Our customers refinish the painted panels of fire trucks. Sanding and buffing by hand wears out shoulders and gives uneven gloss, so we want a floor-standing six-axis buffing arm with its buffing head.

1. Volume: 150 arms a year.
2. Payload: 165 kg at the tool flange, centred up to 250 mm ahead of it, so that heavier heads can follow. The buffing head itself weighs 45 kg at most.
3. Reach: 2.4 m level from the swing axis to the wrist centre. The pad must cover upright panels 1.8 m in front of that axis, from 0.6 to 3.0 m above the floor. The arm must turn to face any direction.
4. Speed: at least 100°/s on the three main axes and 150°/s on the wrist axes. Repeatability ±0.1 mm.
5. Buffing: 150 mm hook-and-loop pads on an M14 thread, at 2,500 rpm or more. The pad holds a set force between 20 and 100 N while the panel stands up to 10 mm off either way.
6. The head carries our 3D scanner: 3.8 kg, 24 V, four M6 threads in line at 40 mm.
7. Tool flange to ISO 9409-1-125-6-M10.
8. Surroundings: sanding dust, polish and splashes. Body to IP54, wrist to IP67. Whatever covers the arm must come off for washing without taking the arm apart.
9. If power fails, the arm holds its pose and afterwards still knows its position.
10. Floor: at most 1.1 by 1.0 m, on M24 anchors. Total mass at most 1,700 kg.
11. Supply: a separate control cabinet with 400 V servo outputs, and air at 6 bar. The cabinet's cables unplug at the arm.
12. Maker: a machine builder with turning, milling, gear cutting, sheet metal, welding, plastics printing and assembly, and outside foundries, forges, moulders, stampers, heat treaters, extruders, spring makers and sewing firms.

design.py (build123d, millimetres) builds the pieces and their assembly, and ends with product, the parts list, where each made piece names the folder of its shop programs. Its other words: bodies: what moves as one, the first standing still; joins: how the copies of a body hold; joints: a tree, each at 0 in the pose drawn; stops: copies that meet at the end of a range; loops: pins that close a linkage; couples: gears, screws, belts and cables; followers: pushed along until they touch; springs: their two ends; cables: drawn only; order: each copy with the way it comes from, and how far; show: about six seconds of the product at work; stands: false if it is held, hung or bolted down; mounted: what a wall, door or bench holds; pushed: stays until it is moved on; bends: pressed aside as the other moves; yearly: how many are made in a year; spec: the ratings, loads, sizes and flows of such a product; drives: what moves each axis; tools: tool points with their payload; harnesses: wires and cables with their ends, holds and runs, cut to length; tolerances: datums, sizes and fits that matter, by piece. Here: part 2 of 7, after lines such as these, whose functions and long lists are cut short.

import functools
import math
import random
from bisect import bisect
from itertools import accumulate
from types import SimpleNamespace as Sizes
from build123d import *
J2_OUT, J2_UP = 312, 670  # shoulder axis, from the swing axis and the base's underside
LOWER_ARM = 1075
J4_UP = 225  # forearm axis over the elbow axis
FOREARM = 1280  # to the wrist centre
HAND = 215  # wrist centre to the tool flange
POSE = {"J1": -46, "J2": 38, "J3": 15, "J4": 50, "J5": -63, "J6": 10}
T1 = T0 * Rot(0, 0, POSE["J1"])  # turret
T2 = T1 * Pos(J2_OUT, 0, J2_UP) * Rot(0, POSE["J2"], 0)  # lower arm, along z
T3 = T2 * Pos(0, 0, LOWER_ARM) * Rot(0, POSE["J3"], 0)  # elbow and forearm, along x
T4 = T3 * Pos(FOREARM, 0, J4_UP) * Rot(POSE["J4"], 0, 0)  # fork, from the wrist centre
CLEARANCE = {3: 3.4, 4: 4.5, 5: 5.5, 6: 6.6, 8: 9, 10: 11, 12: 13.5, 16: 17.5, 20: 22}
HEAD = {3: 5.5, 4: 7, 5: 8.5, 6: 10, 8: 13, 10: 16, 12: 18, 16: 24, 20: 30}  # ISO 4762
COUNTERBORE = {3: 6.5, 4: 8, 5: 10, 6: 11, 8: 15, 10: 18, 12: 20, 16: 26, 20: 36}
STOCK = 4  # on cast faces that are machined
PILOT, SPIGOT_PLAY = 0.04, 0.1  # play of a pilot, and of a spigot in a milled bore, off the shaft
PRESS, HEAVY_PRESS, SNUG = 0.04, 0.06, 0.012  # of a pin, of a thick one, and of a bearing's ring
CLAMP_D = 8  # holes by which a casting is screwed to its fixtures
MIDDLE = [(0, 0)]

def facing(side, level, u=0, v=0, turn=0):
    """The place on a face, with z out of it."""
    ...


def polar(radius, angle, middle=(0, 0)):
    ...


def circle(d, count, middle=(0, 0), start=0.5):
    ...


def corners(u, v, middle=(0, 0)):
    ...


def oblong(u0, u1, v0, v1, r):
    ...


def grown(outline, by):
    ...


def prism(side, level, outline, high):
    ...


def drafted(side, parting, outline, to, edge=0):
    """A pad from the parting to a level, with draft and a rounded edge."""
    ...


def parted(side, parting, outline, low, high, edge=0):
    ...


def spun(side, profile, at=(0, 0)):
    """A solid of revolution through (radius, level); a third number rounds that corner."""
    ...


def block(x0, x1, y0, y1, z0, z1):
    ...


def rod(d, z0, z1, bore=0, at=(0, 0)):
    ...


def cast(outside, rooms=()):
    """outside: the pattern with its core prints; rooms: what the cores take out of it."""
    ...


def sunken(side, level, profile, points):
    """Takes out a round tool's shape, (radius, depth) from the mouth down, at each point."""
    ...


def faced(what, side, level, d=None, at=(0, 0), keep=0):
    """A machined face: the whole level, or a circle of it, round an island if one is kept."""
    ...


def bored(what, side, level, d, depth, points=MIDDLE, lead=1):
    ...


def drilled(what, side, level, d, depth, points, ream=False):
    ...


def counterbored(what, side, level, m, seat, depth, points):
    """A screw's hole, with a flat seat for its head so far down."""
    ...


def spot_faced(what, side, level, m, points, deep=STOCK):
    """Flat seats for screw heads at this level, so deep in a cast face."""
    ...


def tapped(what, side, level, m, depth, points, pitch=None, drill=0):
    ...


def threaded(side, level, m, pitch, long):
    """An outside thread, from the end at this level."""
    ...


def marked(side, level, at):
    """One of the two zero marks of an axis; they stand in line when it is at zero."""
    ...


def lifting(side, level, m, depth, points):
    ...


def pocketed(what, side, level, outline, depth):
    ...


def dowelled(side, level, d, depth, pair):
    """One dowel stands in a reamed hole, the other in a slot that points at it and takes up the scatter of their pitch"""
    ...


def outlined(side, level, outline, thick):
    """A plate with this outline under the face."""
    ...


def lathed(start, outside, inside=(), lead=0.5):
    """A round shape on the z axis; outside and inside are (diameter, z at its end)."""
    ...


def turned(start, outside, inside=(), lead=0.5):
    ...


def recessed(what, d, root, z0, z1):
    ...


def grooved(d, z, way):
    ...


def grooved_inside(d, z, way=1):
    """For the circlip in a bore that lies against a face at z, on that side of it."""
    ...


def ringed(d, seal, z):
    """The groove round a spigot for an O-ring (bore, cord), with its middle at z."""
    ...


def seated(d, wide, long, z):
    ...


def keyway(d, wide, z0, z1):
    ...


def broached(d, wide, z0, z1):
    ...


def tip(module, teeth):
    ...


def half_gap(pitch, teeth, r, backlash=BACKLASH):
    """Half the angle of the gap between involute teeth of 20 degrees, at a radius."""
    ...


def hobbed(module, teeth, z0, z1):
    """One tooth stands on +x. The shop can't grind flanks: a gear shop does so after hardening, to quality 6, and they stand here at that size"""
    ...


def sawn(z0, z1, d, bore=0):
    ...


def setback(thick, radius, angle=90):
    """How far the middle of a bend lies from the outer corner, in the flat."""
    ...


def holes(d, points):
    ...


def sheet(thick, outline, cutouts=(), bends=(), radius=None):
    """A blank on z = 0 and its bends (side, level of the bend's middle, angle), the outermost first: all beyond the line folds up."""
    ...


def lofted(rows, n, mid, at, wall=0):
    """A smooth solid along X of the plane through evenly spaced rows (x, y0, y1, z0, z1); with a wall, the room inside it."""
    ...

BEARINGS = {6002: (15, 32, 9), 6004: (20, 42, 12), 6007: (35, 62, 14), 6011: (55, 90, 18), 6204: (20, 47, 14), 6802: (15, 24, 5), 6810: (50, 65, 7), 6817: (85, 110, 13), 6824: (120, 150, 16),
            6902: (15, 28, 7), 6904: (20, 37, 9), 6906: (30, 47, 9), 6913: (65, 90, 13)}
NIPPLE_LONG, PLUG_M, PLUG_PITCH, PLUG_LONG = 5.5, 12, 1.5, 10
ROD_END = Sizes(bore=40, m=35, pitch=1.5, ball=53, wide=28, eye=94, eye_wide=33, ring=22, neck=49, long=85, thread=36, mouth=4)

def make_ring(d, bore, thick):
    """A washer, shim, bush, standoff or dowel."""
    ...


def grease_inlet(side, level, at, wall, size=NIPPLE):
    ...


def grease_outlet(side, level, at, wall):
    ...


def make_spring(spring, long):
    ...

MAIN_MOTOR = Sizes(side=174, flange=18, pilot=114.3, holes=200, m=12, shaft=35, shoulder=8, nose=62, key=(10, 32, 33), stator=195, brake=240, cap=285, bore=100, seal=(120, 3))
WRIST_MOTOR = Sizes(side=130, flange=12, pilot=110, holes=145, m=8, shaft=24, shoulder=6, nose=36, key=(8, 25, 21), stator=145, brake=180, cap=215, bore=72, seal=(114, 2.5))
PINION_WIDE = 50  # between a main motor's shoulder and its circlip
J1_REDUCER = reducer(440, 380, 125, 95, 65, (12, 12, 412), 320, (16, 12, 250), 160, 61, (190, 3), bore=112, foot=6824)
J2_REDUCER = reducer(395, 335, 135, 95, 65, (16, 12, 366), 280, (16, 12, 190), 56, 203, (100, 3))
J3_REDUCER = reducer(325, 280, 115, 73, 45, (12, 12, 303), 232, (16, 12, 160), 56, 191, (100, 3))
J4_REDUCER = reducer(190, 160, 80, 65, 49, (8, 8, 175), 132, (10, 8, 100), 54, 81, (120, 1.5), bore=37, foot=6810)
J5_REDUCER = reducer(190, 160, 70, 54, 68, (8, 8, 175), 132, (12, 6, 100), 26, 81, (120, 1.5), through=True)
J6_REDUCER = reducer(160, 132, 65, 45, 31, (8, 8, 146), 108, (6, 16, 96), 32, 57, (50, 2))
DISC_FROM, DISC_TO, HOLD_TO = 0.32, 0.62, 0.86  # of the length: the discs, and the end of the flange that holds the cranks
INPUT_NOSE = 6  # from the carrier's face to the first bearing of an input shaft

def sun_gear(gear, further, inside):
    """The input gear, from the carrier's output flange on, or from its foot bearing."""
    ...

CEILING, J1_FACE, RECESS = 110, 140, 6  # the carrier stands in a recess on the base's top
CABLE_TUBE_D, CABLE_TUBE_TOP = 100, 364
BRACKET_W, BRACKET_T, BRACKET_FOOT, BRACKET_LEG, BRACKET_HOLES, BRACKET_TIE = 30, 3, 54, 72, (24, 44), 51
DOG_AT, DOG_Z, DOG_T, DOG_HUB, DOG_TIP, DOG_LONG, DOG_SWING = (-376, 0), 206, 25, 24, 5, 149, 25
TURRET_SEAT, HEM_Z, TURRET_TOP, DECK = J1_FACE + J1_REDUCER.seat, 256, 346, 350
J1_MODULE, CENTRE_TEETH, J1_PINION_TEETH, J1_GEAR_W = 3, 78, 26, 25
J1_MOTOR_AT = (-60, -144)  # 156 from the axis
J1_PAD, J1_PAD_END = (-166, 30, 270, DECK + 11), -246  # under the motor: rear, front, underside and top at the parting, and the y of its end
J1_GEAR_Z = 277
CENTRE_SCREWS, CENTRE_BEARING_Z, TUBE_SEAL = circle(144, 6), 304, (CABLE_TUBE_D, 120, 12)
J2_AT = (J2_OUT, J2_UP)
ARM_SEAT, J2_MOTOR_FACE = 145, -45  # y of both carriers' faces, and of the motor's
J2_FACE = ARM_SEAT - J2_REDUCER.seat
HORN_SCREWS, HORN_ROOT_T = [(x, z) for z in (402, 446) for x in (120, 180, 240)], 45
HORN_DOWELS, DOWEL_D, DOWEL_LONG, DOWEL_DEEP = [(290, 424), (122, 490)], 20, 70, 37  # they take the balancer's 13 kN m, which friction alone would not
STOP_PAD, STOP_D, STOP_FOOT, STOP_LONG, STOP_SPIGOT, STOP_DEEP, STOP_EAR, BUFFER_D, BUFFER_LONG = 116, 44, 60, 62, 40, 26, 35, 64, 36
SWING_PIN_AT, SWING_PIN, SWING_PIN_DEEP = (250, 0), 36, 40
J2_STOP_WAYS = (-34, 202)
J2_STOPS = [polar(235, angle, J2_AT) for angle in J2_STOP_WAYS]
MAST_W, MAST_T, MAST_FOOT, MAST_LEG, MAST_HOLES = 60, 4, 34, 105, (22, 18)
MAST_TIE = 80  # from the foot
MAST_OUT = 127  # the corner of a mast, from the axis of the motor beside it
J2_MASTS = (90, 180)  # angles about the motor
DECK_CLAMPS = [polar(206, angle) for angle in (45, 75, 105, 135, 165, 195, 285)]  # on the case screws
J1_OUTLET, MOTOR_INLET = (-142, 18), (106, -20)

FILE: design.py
# The web carries the whole arm: it is blended into the deck and into the nose, and its buttress runs out below the motor's seat
WEB_BLEND, WEB_TOE, BUTTRESS_TOP = 20, [(192, 310, 24), (268, 302, 6), (270, 327, -16)], 545


def shifted(points, by):
    return [(u + by[0], v + by[1]) for u, v in points]


def mast_holes(angle, middle=(0, 0)):
    return [polar(way * MAST_HOLES[1], angle + 90, polar(MAST_OUT - MAST_HOLES[0], angle, middle)) for way in (-1, 1)]


def stop_seats(points):
    for at in points:
        faced("seat of a stop", "+Y", STOP_PAD, 2 * STOP_EAR + 2, at)
    bored("spigots of the stops", "+Y", STOP_PAD, STOP_SPIGOT, STOP_DEEP + 1, points)
    tapped("stops", "+Y", STOP_PAD - STOP_DEEP - 1, 20, 36, points)


def make_turret():
    gear, motor, face, back = J2_REDUCER, MAIN_MOTOR, J2_FACE + STOCK, J2_MOTOR_FACE - STOCK
    with BuildPart() as turret:
        disc = spun("+Z", [(0, 160), (245, 215), (245, 280, 10), (226, 298, 10), (221, 360), (0, 360)]) & parted("+Y", 0, oblong(-400, 400, 0, TURRET_TOP, 20), -280, 280)
        pad = parted("+Y", 0, oblong(*J1_PAD, 14), J1_PAD_END, 44, 6) + spun("+Z", [(0, 300), (54, 300), (54, 395), (0, 410)])
        web = disc + parted("+Y", 0, [*WEB_TOE, (*J2_AT, 204), (115, 640, 28), (115, 322, 28)], -4, face)
        web = web.fillet(WEB_BLEND, web.edges().filter_by_position(Axis.Z, TURRET_TOP - 3, TURRET_TOP + 1).filter_by_position(Axis.X, 80, 200).filter_by_position(Axis.Y, -10, face + 1))
        drum = spun("+Y", [(0, back), (132, back, 8), (208, -24, 10), (209, 0), (207, face), (0, face)], J2_AT)
        buttress = drafted("-Y", 0, [(132, 330, 26), (258, 530, 26)], -175) & prism("+X", 0, [(10, 280, 0), (10, BUTTRESS_TOP, 0), (-30, BUTTRESS_TOP, 0), (-70, 450, 0), (-160, 345, 0), (-160, 280, 0)], 400)
        ears = [parted("+Y", 0, [(*at, STOP_EAR + 2), (*polar(190, angle, J2_AT), 46)], -10, face - 2, 4) + drafted("+Y", 30, [(*at, STOP_EAR)], STOP_PAD + STOCK, 3) for at, angle in zip(J2_STOPS, J2_STOP_WAYS)]
        nose = parted("+Y", 0, oblong(200, SWING_PIN_AT[0] + 36, HEM_Z - STOCK, 312, 8), -36, 36, 4)
        hollow = spun("+Y", [(0, -60), (54, -60), (52, 0), (53, 3), (161, 3, 6), (163.5, face + 1), (0, face + 1)], J2_AT)
        room = spun("+Z", [(0, 150), (260, 150), (260, HEM_Z - STOCK), (226, HEM_Z - STOCK), (226, TURRET_SEAT - STOCK), (186, TURRET_SEAT - STOCK), (186, 308, 10), (54.5, 308), (54.5, 420), (0, 420)])
        cast((web + pad + drum + buttress + ears + nose) - hollow, [room])
        faced("seat of the J1 reducer", "-Z", TURRET_SEAT, 460)
        faced("ledge for the suit", "-Z", HEM_Z, 496, keep=444)
        pocketed("seat of the swing pin", "-Z", HEM_Z - STOCK, oblong(226, SWING_PIN_AT[0] + 48, -48, 48, 9.5), STOCK)
        bored("swing pin", "-Z", HEM_Z, SWING_PIN, SWING_PIN_DEEP, [SWING_PIN_AT])
        bored("pilot of the J1 reducer", "-Z", TURRET_SEAT, J1_REDUCER.pilot, J1_REDUCER.long - J1_REDUCER.seat)
        bored("seat of the centre bearing", "-Z", 308, BEARINGS[6824][1] - 2 * SNUG, CENTRE_BEARING_Z + BEARINGS[6824][2] - 308)
        bored("room for its inner ring", "-Z", CENTRE_BEARING_Z + BEARINGS[6824][2], 138, 2, lead=0)
        bored("seat of the tube's seal", "-Z", CENTRE_BEARING_Z + BEARINGS[6824][2] + 2, TUBE_SEAL[1], TUBE_SEAL[2] + 1)
        tapped("J1 case screws", "-Z", TURRET_SEAT, J1_REDUCER.case_m, 24, J1_REDUCER.case_holes)
        pocketed("seat of the J1 motor", "+Z", DECK + 15, oblong(J1_MOTOR_AT[0] - 108, J1_MOTOR_AT[0] + 92, J1_MOTOR_AT[1] - 108, J1_MOTOR_AT[1] + 90, 12), 15)
        bored("pilot of the J1 motor", "+Z", DECK, motor.pilot, DECK - J1_GEAR_Z + 7, [J1_MOTOR_AT])
        tapped("J1 motor screws", "+Z", DECK, motor.m, 20, circle(motor.holes, 4, J1_MOTOR_AT))
        pocketed("seat of the vent plug", "+Z", DECK + 15, oblong(-168, -122, -4, 46, 12), 15)
        grease_outlet("+Z", DECK, J1_OUTLET, 45)
        faced("seat of the J2 reducer", "+Y", J2_FACE, gear.d + 4, J2_AT)
        pocketed("seat of the horn", "+Y", face + 1, oblong(60, 328, 372, 522, 20), STOCK + 1)
        bored("pilot of the J2 reducer", "+Y", J2_FACE, gear.pilot, gear.long - gear.seat, [J2_AT])
        tapped("J2 case screws", "+Y", J2_FACE, gear.case_m, 28, shifted(gear.case_holes, J2_AT))
        tapped("horn screws", "+Y", J2_FACE, 20, 38, HORN_SCREWS)
        drilled("horn dowels", "+Y", J2_FACE, DOWEL_D, DOWEL_DEEP, HORN_DOWELS, ream=True)
        stop_seats(J2_STOPS)
        faced("seat of the J2 motor", "-Y", J2_MOTOR_FACE, 290, J2_AT)
        bored("pilot of the J2 motor", "-Y", J2_MOTOR_FACE, motor.pilot, 50, [J2_AT])
        tapped("J2 motor screws", "-Y", J2_MOTOR_FACE, motor.m, 22, circle(motor.holes, 4, J2_AT), drill=50)
        drilled("clamping the deck", "-Z", TURRET_SEAT - STOCK, CLAMP_D + 0.5, TURRET_TOP - TURRET_SEAT + STOCK + 1, DECK_CLAMPS)
        tapped("cable masts", "-Y", J2_MOTOR_FACE, 8, 16, [p for angle in J2_MASTS for p in mast_holes(angle, J2_AT)])
        grease_inlet("-Y", J2_MOTOR_FACE, *shifted([MOTOR_INLET], J2_AT), 50)
        lifting("+Z", J2_UP + 209, 16, 26, [(J2_OUT, 14)])
        marked("+X", SWING_PIN_AT[0] + 36, (0, HEM_Z + 10))
        marked("+X", J2_OUT + 207.5, (J2_FACE - 6, J2_UP))
    return turret.part


def make_j1_sun():
    end = J1_GEAR_Z - J1_FACE
    with BuildPart() as sleeve:
        add(sun_gear(J1_REDUCER, [(J1_REDUCER.sun - 1, end)], [(J1_REDUCER.bore, end)]))
        add([rod(8, end - 18, end, at=p) for p in CENTRE_SCREWS], mode=Mode.SUBTRACT)
    return sleeve.part


def make_centre_gear():
    bore, _, wide = BEARINGS[6824]
    top, end = J1_GEAR_Z + J1_GEAR_W, CENTRE_BEARING_Z + wide
    with BuildPart() as gear:
        turned(J1_GEAR_Z - 5, [(J1_REDUCER.bore - PILOT, J1_GEAR_Z), (tip(J1_MODULE, CENTRE_TEETH), top), (bore + 8, CENTRE_BEARING_Z), (bore, end)], [(CABLE_TUBE_D + 4, end)])
        counterbored("screws", "+Z", top, 8, 9, J1_GEAR_W + 1, CENTRE_SCREWS)
        hobbed(J1_MODULE, CENTRE_TEETH, J1_GEAR_Z, top)
    return gear.part


def make_j1_pinion():
    motor, end = MAIN_MOTOR, DECK - J1_GEAR_Z
    clip = motor.shoulder + PINION_WIDE
    with BuildPart() as pinion:
        turned(motor.shoulder, [(56, end - J1_GEAR_W - 1), (tip(J1_MODULE, J1_PINION_TEETH), end)], [(motor.shaft, clip), (52, end)])
        broached(motor.shaft, motor.key[0], motor.shoulder, clip)
        hobbed(J1_MODULE, J1_PINION_TEETH, end - J1_GEAR_W - 1, end)
    return pinion.part


def make_cable_mast():
    back = setback(MAST_T, MAST_T)
    slots = [oblong(x - 3, x + 3, -6, 6, 2) for x in (MAST_TIE - 2 * back + way * 12 for way in (-1, 1))]
    with BuildPart() as mast:
        sheet(MAST_T, oblong(-MAST_FOOT, MAST_LEG - 2 * back, -MAST_W / 2, MAST_W / 2, 8), holes(CLEARANCE[8], [(-MAST_HOLES[0], way * MAST_HOLES[1]) for way in (-1, 1)]) + slots, [("+X", -back, 90)])
    return mast.part


def make_stop_post():
    with BuildPart() as post:
        turned(-STOP_DEEP, [(STOP_SPIGOT - PILOT, 0), (STOP_FOOT, STOP_LONG - BUFFER_LONG), (STOP_D, STOP_LONG)], [(CLEARANCE[20], STOP_LONG - 21), (HEAD[20] + 1, STOP_LONG)], 1)
    return post.part


def make_swing_pin():
    with BuildPart() as pin:
        turned(DOG_Z + 2 - HEM_Z, [(SWING_PIN, 0), (SWING_PIN + PRESS, SWING_PIN_DEEP)], lead=1)
    return pin.part


def make_buffer():
    with BuildPart() as buffer:
        turned(0, [(BUFFER_D, BUFFER_LONG - 2)], [(STOP_D - 0.8, BUFFER_LONG - 2)], 2)  # stretched onto its post
    return buffer.part


# ---------------------------------------------------------------- balancer
# It pulls on a crank pin in the lower arm's hub, with 22 kN when the arm is upright and 41 kN (6,100 N m) when it is furthest out.
# Its z runs from the anchor to that pin.
ANCHOR, CRANK_R, CRANK_ANGLE, BALANCER_Y = (-581, 560), 150, 187, 275
CRANK = polar(CRANK_R, CRANK_ANGLE)
# The pins bend by 90 MPa under the ball and 100 MPa at the seat. One screw holds the ball on its pin, and the pin on its seat.
PIN_SEAT, PIN_SHANK, PIN_DEEP, PIN_M, KEEPER = 240, 52, 58, 12, (46, 6)
PIN_END = BALANCER_Y - PIN_SEAT + ROD_END.wide / 2
ANCHOR_AT, CRANK_AT = (T1 * Pos(ANCHOR[0], BALANCER_Y, ANCHOR[1])).position, (T2 * Pos(CRANK[0], BALANCER_Y, CRANK[1])).position
EYES_APART = (CRANK_AT - ANCHOR_AT).length
EYES_NEAREST = round(math.dist(ANCHOR, J2_AT)) - CRANK_R
BALANCER = Plane(ANCHOR_AT, x_dir=Plane(T1).y_dir.cross(CRANK_AT - ANCHOR_AT), z_dir=CRANK_AT - ANCHOR_AT).location
ROD = BALANCER * Pos(0, 0, EYES_APART - EYES_NEAREST)  # sizes on the rod hold with the lower arm upright
CAN_D, CAN_WALL, CAN_FROM, CAN_TO, CAN_RING_D, CAN_RING_T, CAP_T = 240, 5, 99, 560, 268, 22, 20
CAN_BORE, CAN_SCREWS = CAN_D - 2 * CAN_WALL, circle(249, 8)
CAN_FIT = CAN_BORE - 0.6  # of bottom, cap and guide ring: the can is raw tube inside, and shrinks at its welds
# Two jack screws, in place of the plugs in the can's bottom, push the piston out while the balancer is hung on its pins or taken off
JACK_HOLES = circle(170, 2, start=0)
PISTON_AT, PISTON_T, ROD_D, STUD = 110, 18, 50, ROD_END.thread - 2
PISTON_SCREW_AT, ROD_FROM, PISTON_TO = (PISTON_AT + k for k in (21, 43, 51))
AIR_WAY, AIR_WAYS = 10, circle(68, 4)  # the air in the can passes through the piston's hub, inside the inner spring
ROD_TO = EYES_NEAREST - ROD_END.long
BUSH, GUIDE_RING = (55, 40), (1.5, 10)
SPRING_SEAT, SPRING_STEP = CAN_TO - 4, 4
# Three nested springs share the pull, each centred on its own step at both ends; the can is greased before it is closed.
# Their shear runs from 410 to 760 MPa over the whole stroke. A spring maker grinds their ends, shot-peens and presets them, and winds the middle one left-handed; the shop only coils them
OUTER_SPRING, MIDDLE_SPRING, INNER_SPRING = Sizes(d=224, wire=26, coils=7.5, free=580), Sizes(d=162, wire=19, coils=11, free=575), Sizes(d=114, wire=14, coils=15.5, free=560)
SPRINGS = {"Outer": OUTER_SPRING, "Middle": MIDDLE_SPRING, "Inner": INNER_SPRING}
SPRING_SPIGOTS = [spring.d - 2 * spring.wire - 1 for spring in SPRINGS.values()]
SPRING_SEATS = {size: (PISTON_AT + PISTON_T + k * SPRING_STEP, SPRING_SEAT - k * SPRING_STEP) for k, size in enumerate(SPRINGS)}
HORN_BACK, HORN_FRONT, HORN_CLAMPS = J2_FACE + 6, 122, [(-460, 536), (-320, 501), (-180, 466), (-70, 440), (5, 426), (5, 462)]


def make_balancer_spring(size):
    start, end = SPRING_SEATS[size]
    return make_spring(SPRINGS[size], end - start - (EYES_APART - EYES_NEAREST))


def pin_seat(what, at):
    bored(what, "+Y", PIN_SEAT, PIN_SHANK, PIN_DEEP + 1, [at])
    tapped(f"screw of the {what}", "+Y", PIN_SEAT - PIN_DEEP - 1, PIN_M, 20, [at])


def make_horn():
    """The balancer's line passes far beside it, so it is solid against bending and twist."""
    back, root = HORN_BACK, J2_FACE + HORN_ROOT_T
    foot = [(*HORN_SCREWS[0], 28), (*HORN_SCREWS[2], 28), (*HORN_DOWELS[0], 28), (*HORN_SCREWS[5], 28), (*HORN_DOWELS[1], 24)]
    with BuildPart() as horn:
        beam = drafted("+Y", back, [*grown(foot, 3), (*ANCHOR, 54), (-80, 440, 44)], HORN_FRONT, 6) + drafted("-Y", back, foot, J2_FACE - STOCK)
        boss = spun("+Y", [(0, back - 40), (24, back - 40), (25, back + 2), (50, back + 2), (43, PIN_SEAT + STOCK, 4), (0, PIN_SEAT + STOCK)], ANCHOR)
        hollow = drafted("-Y", PIN_SEAT + STOCK + 1, [(*ANCHOR, PIN_SHANK / 2 - STOCK)], PIN_SEAT - PIN_DEEP + STOCK, 3)
        room = spun("+Y", [(0, back - 50), (25.5, back - 50), (25.5, back + 76, 10), (0, back + 76)], ANCHOR)
        cast(beam + boss - hollow, [room])
        drilled("clamping", "-Y", back, CLAMP_D, HORN_FRONT - back + 1, HORN_CLAMPS)
        faced("seat on the turret", "-Y", J2_FACE)
        drilled("screws", "-Y", J2_FACE, CLEARANCE[20], HORN_ROOT_T + 1, HORN_SCREWS)
        bored("dowels", "-Y", J2_FACE, DOWEL_D, DOWEL_LONG - DOWEL_DEEP + 1, HORN_DOWELS)
        spot_faced("screws", "+Y", root, 20, HORN_SCREWS, HORN_FRONT - root)
        faced("seat of the anchor pin", "+Y", PIN_SEAT, 100, ANCHOR)
        pin_seat("anchor pin", ANCHOR)
    return horn.part


def make_pivot_pin():
    end = PIN_END - 0.5
    with BuildPart() as pin:
        turned(-PIN_DEEP, [(PIN_SHANK + HEAVY_PRESS, 0), (PIN_SHANK + 16, 12), (KEEPER[0], PIN_END - ROD_END.wide), (ROD_END.bore - 0.02, end)], [(PIN_M + 2, end)])
    return pin.part


def make_pin_keeper():
    with BuildPart() as keeper:
        sheet(KEEPER[1], [(0, 0, KEEPER[0] / 2)], holes(CLEARANCE[PIN_M], MIDDLE))
    return keeper.part


def make_can_tube():
    with BuildPart() as tube:
        sawn(CAN_FROM, CAN_TO - CAN_RING_T, CAN_D, CAN_BORE)
    return tube.part


def make_can_bottom():
    start, end = ROD_END.long - STUD, CAN_FROM + 8
    with BuildPart() as bottom:
        turned(start, [(ROD_END.m, ROD_END.long), (CAN_D, CAN_FROM), (CAN_FIT, end)], lead=1)
        threaded("-Z", start, ROD_END.m, ROD_END.pitch, STUD - 3)
        tapped("jack screws", "-Z", ROD_END.long, PLUG_M, end - ROD_END.long + 2 * PLUG_PITCH, JACK_HOLES, PLUG_PITCH)
    return bottom.part


def make_can_ring():
    with BuildPart() as ring:
        turned(CAN_TO - CAN_RING_T, [(CAN_RING_D, CAN_TO)], [(CAN_BORE, CAN_TO)], 1)
        tapped("cap screws", "+Z", CAN_TO, 10, CAN_RING_T + 3, CAN_SCREWS)
    return ring.part


def make_can_cap():
    end, (outer, middle, inner) = CAN_TO + CAP_T, SPRING_SPIGOTS
    with BuildPart() as cap:
        turned(end - BUSH[1] - 8, [(inner, SPRING_SEAT - 2 * SPRING_STEP), (middle, SPRING_SEAT - SPRING_STEP), (outer, SPRING_SEAT), (CAN_FIT, CAN_TO), (CAN_RING_D, end)], [(ROD_D + 2, end - BUSH[1]), (BUSH[0], end)], 1)
        drilled("screws", "+Z", end, CLEARANCE[10], CAP_T + 1, CAN_SCREWS)
    return cap.part


GUIDE_RING_AT = PISTON_AT + (PISTON_T - GUIDE_RING[1]) / 2


def make_piston():
    seat, root = PISTON_AT + PISTON_T, CAN_FIT - 2 * GUIDE_RING[0]
    with BuildPart() as piston:
        turned(PISTON_AT, [(CAN_FIT - 1, seat), *zip(SPRING_SPIGOTS, (seat + SPRING_STEP, seat + 2 * SPRING_STEP, PISTON_TO))], [(HEAD[20] + 2, PISTON_SCREW_AT), (CLEARANCE[20], ROD_FROM), (ROD_D + 0.1, PISTON_TO)], 1)
        recessed("groove of the guide ring", CAN_FIT - 1, root, GUIDE_RING_AT, GUIDE_RING_AT + GUIDE_RING[1])
        drilled("air ways", "-Z", PISTON_AT, AIR_WAY, PISTON_TO - PISTON_AT + 1, AIR_WAYS)
    return piston.part


def make_balancer_rod():
    start, end = ROD_FROM, ROD_TO + STUD
    with BuildPart() as bar:
        sawn(start, end, ROD_D)
        add(rod(ROD_D + 1, ROD_TO, end) - lathed(ROD_TO - 2, [(ROD_END.m, end)], lead=1), mode=Mode.SUBTRACT)
        threaded("+Z", end, ROD_END.m, ROD_END.pitch, STUD - 3)
        tapped("piston screw", "-Z", start, 20, 42, MIDDLE)
    return bar.part


# ---------------------------------------------------------------- lower arm
ARM_PARTING, ARM_WALL, HUB_FLOOR = 176, 13, 175
ARM_FACE = ARM_SEAT - RECESS
# along the arm, rear, front, inner and outer side
ARM_ROWS = [(40, -158, 158, 142, 238), (140, -150, 144, 142, 240), (240, -140, 126, 142, 241), (340, -130, 108, 142, 241), (440, -122, 94, 142, 241), (540, -116, 86, 142, 240),
            (640, -112, 86, 142, 239), (740, -112, 92, 142, 237), (840, -118, 106, 142, 233), (940, -126, 122, 142, 226), (1040, -132, 132, 142, 216)]
ARM_HUBS = [(0, 168, 118, PIN_SEAT + STOCK, J2_REDUCER), (LOWER_ARM, 145, 101, 220, J3_REDUCER)]  # where, radius, radius of its pocket, outer face, reducer
# The harness goes in by a window in the inner side, and out by a slot in the front, where the elbow never sweeps.
WINDOW_X, WINDOW_R, WINDOW, SLOT_R, SLOT = 36, 38, (228, 335), 19, (725, 815)
# The slot opens the section that J1 twists, so the front wall swells inward round it, by so much in each row
SLOT_SWELL = {640: 7, 740: 14, 840: 14, 940: 7}
CORE_ROWS = [(s, rear, front - SLOT_SWELL.get(s, 0), *sides) for s, rear, front, *sides in ARM_ROWS[1:-1]]
ARM_TIES = [(8, 245), (116, 888)]  # the corners of the cable brackets
ARM_CLAMPS = [(-70, 178), (70, 178), (20, 228), (44, 335), (-50, 450), (-50, 700), (0, 860), (-60, 912)]
RIM_Y = 128  # the suit's rims at shoulder and elbow, where the lower arm's panels turn on the others
BAND_FROM, BAND_TO, BAND_PAD = 535, 620, 243
BAND_AT = (-15, (BAND_FROM + BAND_TO) / 2)
HOLDER_HOLES = (26, 22)  # along the conduit and across it
BAND_SCREWS = corners(*HOLDER_HOLES[::-1], BAND_AT)


def make_lower_arm():
    along, raw = Plane((0, 0, 0), x_dir=(0, 0, 1), z_dir=(0, 1, 0)), ARM_FACE - STOCK
    with BuildPart() as arm:
        hubs = [spun("+Y", [(0, raw), (r - 1.2, raw, 3), (r, ARM_PARTING), (r - 2, outer, 6), (0, outer)], (0, s)) for s, r, _, outer, _ in ARM_HUBS]
        pockets = [spun("+Y", [(0, HUB_FLOOR + STOCK), (r - 1, HUB_FLOOR + STOCK, 4), (r + 2, 260), (0, 260)], (0, s)) for s, _, r, _, _ in ARM_HUBS]
        pads = [drafted("-Y", ARM_PARTING, oblong(x - 62, x - 13, s - 21, s + 21, 10), raw, 2) for x, s in ARM_TIES]
        pads += [drafted("-Y", 152, [(*BAND_AT, 32)], RIM_Y + 1, 3), drafted("+Y", 222, oblong(BAND_AT[0] - 46, BAND_AT[0] + 46, BAND_FROM + 6, BAND_TO - 6, 12), BAND_PAD + STOCK, 3)]
        window, slot = [(WINDOW_X, s, WINDOW_R) for s in WINDOW], [(ARM_PARTING, s, SLOT_R) for s in SLOT]
        prints = [drafted("-Y", 165, window, 100), prism("+X", 60, slot, 100) & parted("+Y", ARM_PARTING, oblong(0, 150, 600, 900, 5), 140, 212)]
        boss = parted("+Y", ARM_PARTING, [(*CRANK, 42)], raw + 12, PIN_SEAT + STOCK, 5)
        outside = ((lofted(ARM_ROWS, 3.5, ARM_PARTING, along) + hubs) - pockets) + boss + pads + prints
        cast(outside, [lofted(CORE_ROWS, 3.5, ARM_PARTING + 6, along, ARM_WALL) + [prism("+Y", 95, grown(window, 0.5), 85), prism("+X", 40, grown(slot, 0.5), 120)]])
        for s, r, pocket, _, gear in ARM_HUBS:
            faced("hub", "-Y", ARM_FACE, 2 * r + 4, (0, s), gear.carrier - 20)
            bored("recess for the carrier", "-Y", raw, gear.carrier - 16, STOCK + RECESS, [(0, s)], 0)
            bored("pilot of the carrier", "-Y", ARM_FACE, gear.carrier, RECESS, [(0, s)])
            bolts = 2 * math.hypot(*gear.carrier_holes[0])
            faced("seats of the carrier screws", "+Y", HUB_FLOOR, round(bolts + 28), (0, s), round(bolts - 28))
            drilled("carrier screws", "+Y", HUB_FLOOR, CLEARANCE[gear.carrier_m], HUB_FLOOR - ARM_SEAT + 1, shifted(gear.carrier_holes, (0, s)))
            grease_outlet("+Y", HUB_FLOOR + STOCK, (0, s), HUB_FLOOR + STOCK - ARM_SEAT + 1)
            marked("+X", r - 0.5, (ARM_FACE + 10, s))
        lifting("+Z", LOWER_ARM + ARM_HUBS[1][1], 16, 26, [(0, ARM_PARTING)])
        for x, s in ARM_TIES:
            pocketed("seat of a cable bracket", "-Y", raw, oblong(x - 66, x - 9, s - 25, s + 25, 8), STOCK)
            tapped("cable bracket", "-Y", ARM_FACE, 6, 11, [(x - k, s) for k in BRACKET_HOLES])
        faced("seat of the crank pin", "+Y", PIN_SEAT, 74, CRANK)
        pin_seat("crank pin", CRANK)
        pocketed("seat of the conduit holder", "+Y", BAND_PAD + STOCK, oblong(BAND_AT[0] - 48, BAND_AT[0] + 48, BAND_FROM + 4, BAND_TO - 4, 8), STOCK)
        tapped("conduit holder", "+Y", BAND_PAD, 8, 14, BAND_SCREWS, drill=26)
        drilled("clamping", "+Y", PIN_SEAT + 2, CLAMP_D, 103, ARM_CLAMPS)
    return arm.part


# ---------------------------------------------------------------- elbow
FOREARM_AXIS = T3 * facing("+X", 0, 0, J4_UP)  # its z is the elbow's x
J3_FACE, J3_MOTOR_FACE = ARM_SEAT - J3_REDUCER.seat, 0
J3_STOPS = [polar(205, angle) for angle in (39, 93)]
J3_MAST = 180
CASE_REAR, PLATE_T, CASE_FLOOR, CASE_R, CASE_SIDE, CASE_WALL = -225, 25, -153, 158, 114, 24
WRIST_MODULE, WHEEL_TEETH, PINION_TEETH, WHEEL_W, WHEEL_STEP = 2, 54, 36, 18, 22
WRIST_MOTOR_WAYS = {"J6": 180, "J5": -60, "J4": 60}  # from the rearmost gears to the foremost
WRIST_MOTORS_AT = {axis: polar(WRIST_MODULE * (WHEEL_TEETH + PINION_TEETH) / 2, way) for axis, way in WRIST_MOTOR_WAYS.items()}
WHEELS_AT = {axis: CASE_REAR + 3 + k * WHEEL_STEP for k, axis in enumerate(WRIST_MOTOR_WAYS)}
PLATE_SCREWS = [polar(CASE_R - CASE_WALL / 2, angle) for angle in (82, 110, 144, 216, 250, 278)] + [(CASE_SIDE - 9, v) for v in (-41, 0, 41)]  # all outside the motors' O-rings
PLATE_DOWELS, PLATE_GREASE = [polar(CASE_R - CASE_WALL / 2, angle) for angle in (128, 232)], [(-52, -100), (-52, 100)]
J4_BEARING_AT, J4_SEAL = -156, (55, 72, 8)
WAVE_SPRING = (31.5, 26, 3)  # as fitted: it holds the row of the wheels' four bearings on its seat, with the tubes on it when the forearm points up
ROOT, ROOT_D, ROOT_PILOT, ROOT_T, ROOT_SCREWS = 215, 216, 136, 22, circle(186, 10)
RETRACTOR_Z, HOOD_SIDE = 385, -178
ELBOW_CLAMPS, CASE_CLAMPS = [polar(151.5, angle) for angle in (15, 195, 225, 255, 285, 315, 345)], shifted(PLATE_SCREWS[1:5], (0, J4_UP))  # on the screws' holes
SEAT_SCREWS, LEG_SCREWS = [(x, 27) for x in (-194, -176, 0, 36)], [(-186, 175), (-186, 265)]  # the first stand between the retractor's spring and its guide rod


def make_elbow():
    gear, motor, face, back, rear = J3_REDUCER, MAIN_MOTOR, J3_FACE + STOCK, J3_MOTOR_FACE - STOCK, CASE_REAR - STOCK
    axis, front = (0, J4_UP), ROOT + STOCK
    with BuildPart() as elbow:
        case = spun("+X", [(0, rear - 75), (CASE_R, rear - 30), (CASE_R, -144, 10), (86, -112, 20), (84, front - 60, 30), (ROOT_D / 2, front - 32, 6), (ROOT_D / 2, front + 30), (0, front + 65)], axis)
        case = case & block(-400, 400, -200, CASE_SIDE, 0, 400)
        drum = spun("+Y", [(0, back), (168, back, 3), (169, 0), (167, face), (0, face)])
        web = parted("+Y", 0, [(0, 0, 165), (*J3_STOPS[0], STOP_EAR + 3), (130, 200, 30), (-150, 200, 30), (-150, 100, 30)], back + 1, 40)
        ears = [drafted("+Y", 30, [(*at, STOP_EAR)], STOP_PAD + STOCK, 3) for at in J3_STOPS]
        seats = [parted("+Y", 0, oblong(x0, x1, z0, RETRACTOR_Z + STOCK, 8), -18, 39, 4) for x0, x1, z0 in ((-222, -148, 362), (-20, 56, 290))]
        pad = drafted("-Y", -128, oblong(-216, -156, 150, 290, 14), HOOD_SIDE - STOCK, 3)
        hollow = spun("+Y", [(0, -20), (54, -20), (52, 0), (53, 24), (134, 24, 6), (136, face + 1), (0, face + 1)])
        gears = spun("+X", [(0, rear - 1), (CASE_R - CASE_WALL, rear - 1), (CASE_R - CASE_WALL, CASE_FLOOR, 5), (0, CASE_FLOOR)], axis) & block(-400, 400, -200, CASE_SIDE - CASE_WALL, 0, 400)
        neck = spun("+X", [(0, rear - 80), (170, rear - 80), (170, rear), (32, rear), (32, -118), (66, -100, 12), (64, front), (120, front), (120, front + 70), (0, front + 70)], axis)
        cast((case + drum + web + ears + seats + pad) - hollow, [neck + gears])
        faced("seat of the J3 reducer", "+Y", J3_FACE, gear.d + 14)
        bored("pilot of the J3 reducer", "+Y", J3_FACE, gear.pilot, gear.long - gear.seat)
        tapped("J3 case screws", "+Y", J3_FACE, gear.case_m, 26, gear.case_holes)
        stop_seats(J3_STOPS)
        faced("seat of the J3 motor", "-Y", J3_MOTOR_FACE, 264)
        bored("pilot of the J3 motor", "-Y", J3_MOTOR_FACE, motor.pilot, 26)
        tapped("J3 motor screws", "-Y", J3_MOTOR_FACE, motor.m, 28, circle(motor.holes, 4))
        tapped("cable mast", "-Y", J3_MOTOR_FACE, 8, 16, mast_holes(J3_MAST))
        grease_inlet("-Y", J3_MOTOR_FACE, MOTOR_INLET, 28)
        faced("seat of the retractor's leg", "-Y", HOOD_SIDE)
        tapped("retractor's leg", "-Y", HOOD_SIDE, 10, 20, LEG_SCREWS)
        faced("seat of the motor plate", "-X", CASE_REAR)
        bored("seat of the J4 bearing", "-X", CASE_FLOOR, BEARINGS[6011][1] - SNUG, J4_BEARING_AT + BEARINGS[6011][2] - CASE_FLOOR, [axis])
        bored("seat of the J4 seal", "-X", J4_BEARING_AT + BEARINGS[6011][2], J4_SEAL[1], 14, [axis])
        tapped("motor plate", "-X", CASE_REAR, 8, 18, shifted(PLATE_SCREWS, axis))
        drilled("dowels", "-X", CASE_REAR, 8, 14, shifted(PLATE_DOWELS, axis), ream=True)
        faced("seat of the forearm", "+X", ROOT, ROOT_D + 6, axis)
        bored("pilot of the forearm", "+X", ROOT, ROOT_PILOT, 10, [axis])
        tapped("forearm screws", "+X", ROOT, 12, 24, shifted(ROOT_SCREWS, axis))
        faced("seats of the retractor", "+Z", RETRACTOR_Z)
        tapped("retractor", "+Z", RETRACTOR_Z, 8, 16, SEAT_SCREWS)
        lifting("+Z", RETRACTOR_Z, 16, 28, [(18, 3)])
        marked("+X", 167.5, (J3_FACE - 6, 0))
        drilled("clamping the drum", "+Y", face, CLAMP_D, face - back + 1, ELBOW_CLAMPS)
        drilled("clamping the case", "-X", rear, 8 - 1.2, 93, CASE_CLAMPS)
    return elbow.part


def make_motor_plate():
    """It lies metal to metal on the elbow, with flange sealant between."""
    motor, rear, joint, seat = WRIST_MOTOR, CASE_REAR - PLATE_T, CASE_REAR, BEARINGS[6002][2] + WAVE_SPRING[2]
    outline = [(CASE_SIDE - 14, -132, 14), (CASE_SIDE - 14, 132, 14), (0, 0, CASE_R), (14 - CASE_R, 54, 14), (14 - CASE_R, -54, 14), (0, 0, CASE_R)]
    with BuildPart() as plate:
        outlined("-Z", rear, outline, joint - rear)
        bored("pilots of the motors", "-Z", rear, motor.pilot, PLATE_T + 1, list(WRIST_MOTORS_AT.values()))
        counterbored("screws", "-Z", rear, 8, 9, PLATE_T + 1, PLATE_SCREWS)
        tapped("motor screws", "-Z", rear, motor.m, 16, [p for at in WRIST_MOTORS_AT.values() for p in circle(motor.holes, 4, at)])
        grease_inlet("-Z", rear, PLATE_GREASE[0], PLATE_T + 1)
        grease_outlet("-Z", rear, PLATE_GREASE[1], PLATE_T + 1)
        bored("seat of the J6 bearing", "+Z", joint, BEARINGS[6002][1] + SNUG, seat)
        dowelled("+Z", joint, 8, 11, PLATE_DOWELS)
    return plate.part


def pinion_end(axis):
    """From the motor's face."""
    return WHEELS_AT[axis] + WHEEL_W + 1 - (CASE_REAR - PLATE_T)


DRAW_WASHER, DRAW_SUNK = (32, 4), 10


def make_wrist_pinion(axis):
    motor, end = WRIST_MOTOR, pinion_end(axis)
    with BuildPart() as pinion:
        turned(motor.shoulder, [(44, end - WHEEL_W - 2), (tip(WRIST_MODULE, PINION_TEETH), end)], [(motor.shaft, end - DRAW_SUNK), (DRAW_WASHER[0] + 1, end)])
        broached(motor.shaft, motor.key[0], motor.shoulder, end - DRAW_SUNK)
        hobbed(WRIST_MODULE, PINION_TEETH, end - WHEEL_W - 2, end)
    return pinion.part


def make_draw_washer():
    with BuildPart() as washer:
        sheet(DRAW_WASHER[1], [(0, 0, DRAW_WASHER[0] / 2)], holes(CLEARANCE[WRIST_MOTOR.m], MIDDLE))
    return washer.part


# Three nested tubes drive the wrist: across, bore as drawn, bore of the ends, how deep a spigot goes in, rear and front end.
# Each end slides onto a spigot, whose key stands in an open slot. The inner tube, which is the slenderest, has a bearing next to each end; the three whirl together at 3,800 rpm, half as much again as their top speed.
TUBE_KEY, KEY_BACK, SLIDING, END_FLOAT, TUBE_LEAD = (5, 25), 8, 0.04, 0.3, 2

TUBES = {"J4": Sizes(d=60, raw=48, bore=50, spigot=37, rear=-117, front=843), "J5": Sizes(d=40, raw=28, bore=30, spigot=37, rear=-72, front=798), "J6": Sizes(d=22, raw=13, bore=15, spigot=50, rear=-27, front=753)}
STEADY_AT = (TUBES["J5"].rear + TUBES["J5"].spigot - BEARINGS[6802][2], TUBES["J5"].front - TUBES["J5"].spigot)  # those two bearings, in the ends of the J5 spigots


def tube_keys(axis):
    tube = TUBES[axis]
    inward = tube.spigot - KEY_BACK - TUBE_KEY[1] / 2
    return tube.rear + inward, tube.front - inward


def make_drive_tube(axis):
    tube, r = TUBES[axis], (TUBE_KEY[0] + SLIDING) / 2
    with BuildPart() as shaft:
        sawn(tube.rear, tube.front, tube.d, tube.raw)
        for side, end, way in (("-Z", tube.rear, 1), ("+Z", tube.front, -1)):
            bored("seat of a spigot", side, end, tube.bore, tube.spigot + 1, lead=TUBE_LEAD)
            for what, outline in (("slot", [(0, end, r), (0, end + way * (tube.spigot - KEY_BACK + END_FLOAT - r), r)]), ("mouth of the slot", [(0, end - 4 * way, r + 3), (0, end + 3 * way, r)])):
                pocketed(what, "+X", tube.d / 2, outline, (tube.d - tube.raw) / 2 + 2)
    return shaft.part


def make_j4_wheel():
    tube, at, (bore, _, wide), (_, pocket, deep) = TUBES["J4"], WHEELS_AT["J4"], BEARINGS[6011], BEARINGS[6906]
    end = tube.rear + tube.spigot
    with BuildPart() as wheel:
        turned(at, [(tip(WRIST_MODULE, WHEEL_TEETH), at + WHEEL_W), (bore + 9, J4_BEARING_AT), (bore + SNUG, J4_BEARING_AT + wide), (J4_SEAL[0], tube.rear - 2), (tube.bore - SLIDING, end)], [(pocket - SNUG, at + deep), (37, end)])
        seated(tube.bore, *TUBE_KEY, tube_keys("J4")[0])
        hobbed(WRIST_MODULE, WHEEL_TEETH, at, at + WHEEL_W)
    return wheel.part


def make_j5_wheel():
    tube, at, (bore, _, wide), (_, pocket, deep) = TUBES["J5"], WHEELS_AT["J5"], BEARINGS[6906], BEARINGS[6902]
    end = tube.rear + tube.spigot
    with BuildPart() as wheel:
        turned(at, [(tip(WRIST_MODULE, WHEEL_TEETH), at + WHEEL_W), (bore + 5, WHEELS_AT["J4"]), (bore + SNUG, WHEELS_AT["J4"] + wide + 2), (tube.bore - SLIDING, end)],
               [(pocket - SNUG, at + deep), (20, STEADY_AT[0]), (BEARINGS[6802][1] - SNUG, end)])
        seated(tube.bore, *TUBE_KEY, tube_keys("J5")[0])
        hobbed(WRIST_MODULE, WHEEL_TEETH, at, at + WHEEL_W)
    return wheel.part


J6_WHEEL_KEY = (5, 16, WHEELS_AT["J6"] + WHEEL_W / 2 - 1)


def make_j6_wheel():
    at = WHEELS_AT["J6"]
    with BuildPart() as wheel:
        turned(CASE_REAR, [(20, at), (tip(WRIST_MODULE, WHEEL_TEETH), at + WHEEL_W)], [(TUBES["J6"].bore, at + WHEEL_W)])
        broached(TUBES["J6"].bore, J6_WHEEL_KEY[0], CASE_REAR, at + WHEEL_W)
        hobbed(WRIST_MODULE, WHEEL_TEETH, at, at + WHEEL_W)
    return wheel.part


def make_j6_shaft():
    tube = TUBES["J6"]
    with BuildPart() as shaft:
        turned(CASE_REAR - BEARINGS[6002][2] - 1, [(tube.bore, WHEELS_AT["J6"] + WHEEL_W), (tube.bore + 4, WHEELS_AT["J5"]), (tube.bore, tube.rear - 5), (tube.bore - SLIDING, tube.rear + tube.spigot)])
        seated(tube.bore, *J6_WHEEL_KEY)
        seated(tube.bore, *TUBE_KEY, tube_keys("J6")[0])
    return shaft.part


J4_FACE = 960  # of the carrier
FOREARM_END, FOREARM_END_D, ROOT_COLLAR, FOREARM_SPIGOT = J4_FACE - J4_REDUCER.seat, 196, 166, 8
# The web, so far behind the end, carries the bearing of the J4 input. Three seals keep the wrist's grease out of the forearm and the tubes:
# one behind that bearing, one between the input and the J5 stub, and the sealed bearing between the two stubs.
WRIST_SEAL, STUB_SEAL, WEB_AT, WEB_T, WEB_HOLE = (BEARINGS[6913][0], 85, 10), (32, 42, 7), 26, 29, 72
WEB_SEATS = [(BEARINGS[6913][1] - 2 * SNUG, BEARINGS[6913][2]), (WRIST_SEAL[1], BEARINGS[6913][2] + WRIST_SEAL[2] + 2)]  # across and deep
J4_INLET, STUB_SEAL_AT = FOREARM_END - 20, 34


def make_forearm():
    start, end, gear = ROOT - FOREARM_SPIGOT, FOREARM_END, J4_REDUCER
    with BuildPart() as forearm:
        outside = spun("+Z", [(0, start - 70), (ROOT_D / 2, start - 30), (ROOT_D / 2, ROOT + ROOT_T + STOCK, 4), (78, ROOT + ROOT_T + 10, 8), (74, 330), (67, end - 90, 60), (76, end - 42, 10), (FOREARM_END_D / 2, end - 28, 4),
                              (FOREARM_END_D / 2, end + 30), (0, end + 70)])
        room = spun("+Z", [(0, start - 80), (120, start - 80), (120, ROOT - STOCK), (ROOT_PILOT / 2 + STOCK, ROOT - STOCK), (ROOT_PILOT / 2 + STOCK, start - STOCK), (58, start - STOCK), (61, 330), (55, end - 100, 60),
                           (56, end - WEB_AT - WEB_T - 12, 6), (WEB_HOLE / 2, end - WEB_AT - WEB_T), (WEB_HOLE / 2, end - WEB_AT), (62, end - WEB_AT, 5), (62, end - 12), (76, end - 12), (76, end + STOCK), (120, end + STOCK), (120, end + 80), (0, end + 80)])
        cast(outside, [room])
        add(rod(300, start - 10, ROOT) - lathed(start, [(ROOT_PILOT - SPIGOT_PLAY, ROOT + 1)]), mode=Mode.SUBTRACT)
        add([rod(300, ROOT + ROOT_T, ROOT + ROOT_T + 12, ROOT_COLLAR), rod(300, end, end + 10)], mode=Mode.SUBTRACT)
        sunken("+Z", end, [(gear.pilot / 2 + 0.5, 0), (gear.pilot / 2, 0.5), (gear.pilot / 2, gear.long - gear.seat + 1)], MIDDLE)
        for (d, deep), mouth in zip(WEB_SEATS, (0, WEB_SEATS[0][1])):
            sunken("+Z", end - WEB_AT, [(d / 2 + 0.5, mouth), (d / 2, mouth + 0.5), (d / 2, deep)], MIDDLE)
        grease_inlet("+Y", FOREARM_END_D / 2, (0, J4_INLET), FOREARM_END_D / 2 - 58)
        marked("+X", FOREARM_END_D / 2, (0, end - 6))
        tapped("J4 case screws", "+Z", end, gear.case_m, 18, gear.case_holes)
        drilled("root screws", "-Z", ROOT, CLEARANCE[12], ROOT_T + 1, ROOT_SCREWS)
    return forearm.part


# ---------------------------------------------------------------- wrist
WRIST_AXIS = T4 * facing("+X", 0)  # its z is the fork's x
J4_OUT = J4_FACE - FOREARM
FORK_REAR, J4_FLANGE_D, FORK_PILOT, FORK_SCREWS = J4_OUT + 18, 236, 126, [polar(109, way * angle) for way in (1, -1) for angle in range(26, 180, 32)]
CHEEK_MODULE, CHEEK_TEETH, CHEEK_GEAR_W = 2.5, 44, 18
IDLER = -CHEEK_MODULE * CHEEK_TEETH
APEX = 2 * IDLER  # where the cross shafts meet the forearm's axis
CHEEK_IN, CHEEK_OUT, COVER_OUT, COVER_WALL, COVER_RIM, COVER_SEAT = 84, 110, 164, 6, 18, 135
CHEEK = [(0, 0, 117), (APEX, 0, 81)]
COVER_SCREWS = [polar(CHEEK[0][2] - COVER_RIM / 2, angle) for angle in (-90, -30, 30, 90)] + [(IDLER, way * 91) for way in (-1, 1)] + [polar(CHEEK[1][2] - COVER_RIM / 2, angle, (APEX, 0)) for angle in (112, 180, 248)]
COVER_GREASE, COVER_GATE = [(-178, -42), (48, 56)], (CHEEK[0][2] - COVER_RIM / 2, 0)
# Along a cartridge's shaft, from where the mitre gears' cones meet.
CARTRIDGE_D, CARTRIDGE_FROM, CARTRIDGE_TO, CARTRIDGE_FLANGE, CARTRIDGE_SCREWS = 90, 62, 126, 116, circle(103, 4)
CARTRIDGE_SEAL, CARTRIDGE_SEAL_AT, FORK_SEAL, FORK_SEAL_AT = (CARTRIDGE_D - 3, 2), 100, (FORK_PILOT - 3, 2), FORK_REAR + 4
SHAFT_D, GEAR_AT, SHAFT_END, GEAR_KEY = 20, 134, 156, (6, 20, 139)
GEAR_TO = GEAR_AT + CHEEK_GEAR_W
# An idler's bearing stands under the middle of its teeth, and each of its rings between a shoulder and a circlip
IDLER_BEARING_AT, IDLER_HUB = GEAR_AT + (CHEEK_GEAR_W - BEARINGS[6204][2]) / 2, 60
IDLER_CLIPS_AT = IDLER_BEARING_AT + BEARINGS[6204][2]
# Each mitre gear has a pack of shims on either side. They are moved from one side to the other, 0.05 at a time, to set its contact and backlash.
MITRE_TEETH, MITRE_BACKLASH, SHIM_T = 28, 0.08, 0.5
SMALL_MITRE = Sizes(r=28, face=20, bore=15, front=20, back=42, hub=15, shim=19, key=(5, 16, 31))
CROSS_MITRE = Sizes(r=42, face=31, bore=20, front=37, back=57, hub=20, shim=25, key=(6, 14, 47))
HOLLOW_MITRE = Sizes(r=42, face=31, bore=35, front=52, back=74, hub=27, shim=43, key=(6, 14, 64))
J5_STUB_NOSE = SMALL_MITRE.back
# Spiral teeth draw a stub into the mesh when its torque turns round, so each is held both ways, and shims take up its circlip's play.
# The J5 stub's bearing stands between a lip of the J4 flange and a bore circlip; the J6 stub has a circlip behind its rear bearing
FLANGE_LIP, FLANGE_SHIM, STUB_SHIM = Sizes(d=70, bore=56, thick=3), (BEARINGS[6007][1], 50), (17.5, BEARINGS[6802][0])
FORK_BARREL, HAND_INLET, HAND_OUTLET = 64, (124, 0), (-10, 0)
J5_FACE, HAND_SIDE, HAND_R = CHEEK_OUT - J5_REDUCER.seat, -76, 74
J6_FACE = HAND - 20
HAND_NOSE, HAND_NOSE_R = J6_FACE - J6_REDUCER.seat, 82
# ISO 9409-1-125-6-M10
FLANGE_D, FLANGE_PILOT, FLANGE_HOLES, FLANGE_DOWEL = 160, 80, circle(125, 6, start=0), polar(62.5, 90)
FLANGE_RECESS, FLANGE_SUNK = 8, 9.5


def make_j4_input():
    """It comes hardened, with its seats and the seal's track ground."""
    gear, tube, (bore, _, _) = J4_REDUCER, TUBES["J4"], BEARINGS[6913]
    end = J4_FACE - tube.front + tube.spigot
    with BuildPart() as sleeve:
        add(sun_gear(gear, [(bore + 7, gear.seat + WEB_AT), (bore + SNUG, J4_FACE - tube.front - 1), (tube.bore - SLIDING, end)], [(STUB_SEAL[1] - PRESS, STUB_SEAL_AT), (gear.bore, end)]))
        seated(tube.bore, *TUBE_KEY, J4_FACE - tube_keys("J4")[1])
    return sleeve.part


def make_j5_input():
    gear, (wide, long, at), journal = J5_REDUCER, GEAR_KEY, BEARINGS[6904][0] - 0.06
    with BuildPart() as shaft:
        add(lathed(1, [(journal + 4, INPUT_NOSE - 0.1), (journal, HOLD_TO * gear.long + 0.1), (gear.sun, gear.long), (SHAFT_D, SHAFT_END - J5_FACE)]))
        seated(SHAFT_D, wide, long, at - J5_FACE)
        grooved(SHAFT_D, GEAR_TO - J5_FACE, 1)
    return shaft.part


def make_j6_input():
    floor, end = J6_FACE - SHAFT_END - 1, J6_FACE - CARTRIDGE_TO - 1
    with BuildPart() as sleeve:
        add(sun_gear(J6_REDUCER, [(J6_REDUCER.sun - 1, end)], [(0, floor), (SHAFT_D - SNUG, end)]))
        add(keyway(SHAFT_D, GEAR_KEY[0], floor, end), mode=Mode.SUBTRACT)
    return sleeve.part


def mitre_gap(r, near, far):
    """The gap between two teeth of a mitre gear, about +x, from one share of the cone's length to another."""
    module, pitch, teeth = 2 * r / MITRE_TEETH, r * math.sqrt(2), MITRE_TEETH * math.sqrt(2)
    flank = [pitch + module * k for k in (-1.25, -0.6, 0.2, 1.1)]
    rays = [Vector(*polar(at / math.sqrt(2), way * math.sqrt(2) * half_gap(pitch, teeth, at, MITRE_BACKLASH)), 2 * r - at / math.sqrt(2)) for way in (-1, 1) for at in flank[::way]]
    return Solid.make_loft([Wire.make_polygon([ray * (share * 2 * r / (ray.X + ray.Z)) for ray in rays]) for share in (near, far)], ruled=True)


def make_mitre_gear(mitre):
    """One tooth stands on +x. The spiral teeth are drawn straight"""
    r, bore, toe, front, back = mitre.r, mitre.bore / 2, mitre.face / mitre.r, mitre.front + SHIM_T, mitre.back - SHIM_T
    high, dish = math.sqrt(2) * r / MITRE_TEETH, min(front, mitre.face + 5)
    with BuildPart() as gear:
        add(spun("+Z", [(bore, front), *((2 * mitre.face - dish, z) for z in dict.fromkeys((front, dish))), (toe * (r + high), toe * (r - high)), (r + high, r - high), (r - 4, r + 4),
                        (mitre.hub + 5, 1.25 * r), (mitre.hub, 1.25 * r + 3), (mitre.hub, back), (bore + 0.5, back), (bore, back - 0.5)]))
        with PolarLocations(0, MITRE_TEETH, 180 / MITRE_TEETH):
            add(mitre_gap(r, toe - 0.08, 1.05), mode=Mode.SUBTRACT)
        add(keyway(mitre.bore, mitre.key[0], mitre.front, mitre.back), mode=Mode.SUBTRACT)
    return gear.part


def make_mitre_shim(mitre):
    return make_ring(mitre.shim, mitre.bore + 0.1, SHIM_T)


def make_j4_flange():
    gear, lip, (_, pocket, wide) = J4_REDUCER, FLANGE_LIP, BEARINGS[6007]
    front = APEX - HOLLOW_MITRE.back
    with BuildPart() as flange:
        turned(J4_OUT - 4, [(J4_FLANGE_D, FORK_REAR), (FORK_PILOT - SPIGOT_PLAY, front), (lip.d, front + lip.thick)], [(gear.carrier, J4_OUT), (pocket - SNUG, front), (lip.bore, front + lip.thick)])
        grooved_inside(pocket, front - wide - SHIM_T, -1)
        ringed(FORK_PILOT, FORK_SEAL, FORK_SEAL_AT)
        counterbored("carrier screws", "+Z", front, gear.carrier_m, 11, front - J4_OUT + 1, gear.carrier_holes)
        drilled("fork screws", "+Z", FORK_REAR, CLEARANCE[8], FORK_REAR - J4_OUT + 5, FORK_SCREWS)
        drilled("way to the case screws", "+Z", FORK_REAR, COUNTERBORE[gear.case_m], FORK_REAR - J4_OUT + 5, [polar(math.hypot(u, v), math.degrees(math.atan2(v, u)) - POSE["J4"]) for u, v in gear.case_holes])
        marked("+X", J4_FLANGE_D / 2, (0, J4_OUT + 2))
    return flange.part


def from_apex(x):
    """A place along the forearm, as a distance back from the apex."""
    return FOREARM + APEX - x


STUB_TRACK = [from_apex(J4_FACE - STUB_SEAL_AT) + k for k in (-14, 6)]


def make_j5_stub():
    tube, mitre, (_, pocket, deep) = TUBES["J5"], HOLLOW_MITRE, BEARINGS[6902]
    collar, end = mitre.back + BEARINGS[6007][2], from_apex(tube.front) + tube.spigot
    with BuildPart() as stub:
        turned(J5_STUB_NOSE, [(mitre.bore, collar), (mitre.bore + 7, collar + 5), (STUB_SEAL[0] + 1, STUB_TRACK[0]), (STUB_SEAL[0], STUB_TRACK[1]), (tube.bore - SLIDING, end)],
               [(pocket - SNUG, J5_STUB_NOSE + deep), (20, end - BEARINGS[6802][2]), (BEARINGS[6802][1] - SNUG, end)])
        grooved(mitre.bore, mitre.front, -1)
        seated(mitre.bore, *mitre.key)
        seated(tube.bore, *TUBE_KEY, from_apex(tube_keys("J5")[1]))
    return stub.part


def make_j6_stub():
    tube, mitre, steady = TUBES["J6"], SMALL_MITRE, from_apex(STEADY_AT[1])
    with BuildPart() as stub:
        turned(mitre.front - 3, [(mitre.bore, J5_STUB_NOSE + BEARINGS[6902][2]), (mitre.bore + 3, steady - BEARINGS[6802][2]), (tube.bore, steady + 2), (tube.bore - SLIDING, from_apex(tube.front) + tube.spigot)])
        grooved(mitre.bore, mitre.front, -1)
        grooved(tube.bore, steady + SHIM_T, 1)
        seated(mitre.bore, *mitre.key)
        seated(tube.bore, *TUBE_KEY, from_apex(tube_keys("J6")[1]))
    return stub.part


def make_cross_shaft(mitre):
    with BuildPart() as shaft:
        turned(mitre.front - 3, [(mitre.bore, mitre.back), (SHAFT_D + 5, CARTRIDGE_FROM), (SHAFT_D + SNUG, CARTRIDGE_TO), (SHAFT_D, SHAFT_END)])
        grooved(mitre.bore, mitre.front, -1)
        grooved(SHAFT_D, GEAR_TO, 1)
        seated(mitre.bore, *mitre.key)
        seated(SHAFT_D, *GEAR_KEY)
    return shaft.part


def make_cartridge():
    """One of the four is also the hand's axle, and carries its bearing on the first step."""
    _, seat, wide = BEARINGS[6004]
    with BuildPart() as cartridge:
        turned(CARTRIDGE_FROM, [(BEARINGS[6817][0] + SNUG, -HAND_SIDE), (CARTRIDGE_D - SPIGOT_PLAY, CHEEK_OUT), (CARTRIDGE_FLANGE, CHEEK_OUT + 8), (CARTRIDGE_D, CARTRIDGE_TO)],
               [(seat - SNUG, CARTRIDGE_FROM + wide), (seat - 6, CARTRIDGE_TO - wide), (seat - SNUG, CARTRIDGE_TO)])
        ringed(CARTRIDGE_D, CARTRIDGE_SEAL, CARTRIDGE_SEAL_AT)
        drilled("screws", "+Z", CHEEK_OUT + 8, CLEARANCE[6], 9, CARTRIDGE_SCREWS)
    return cartridge.part
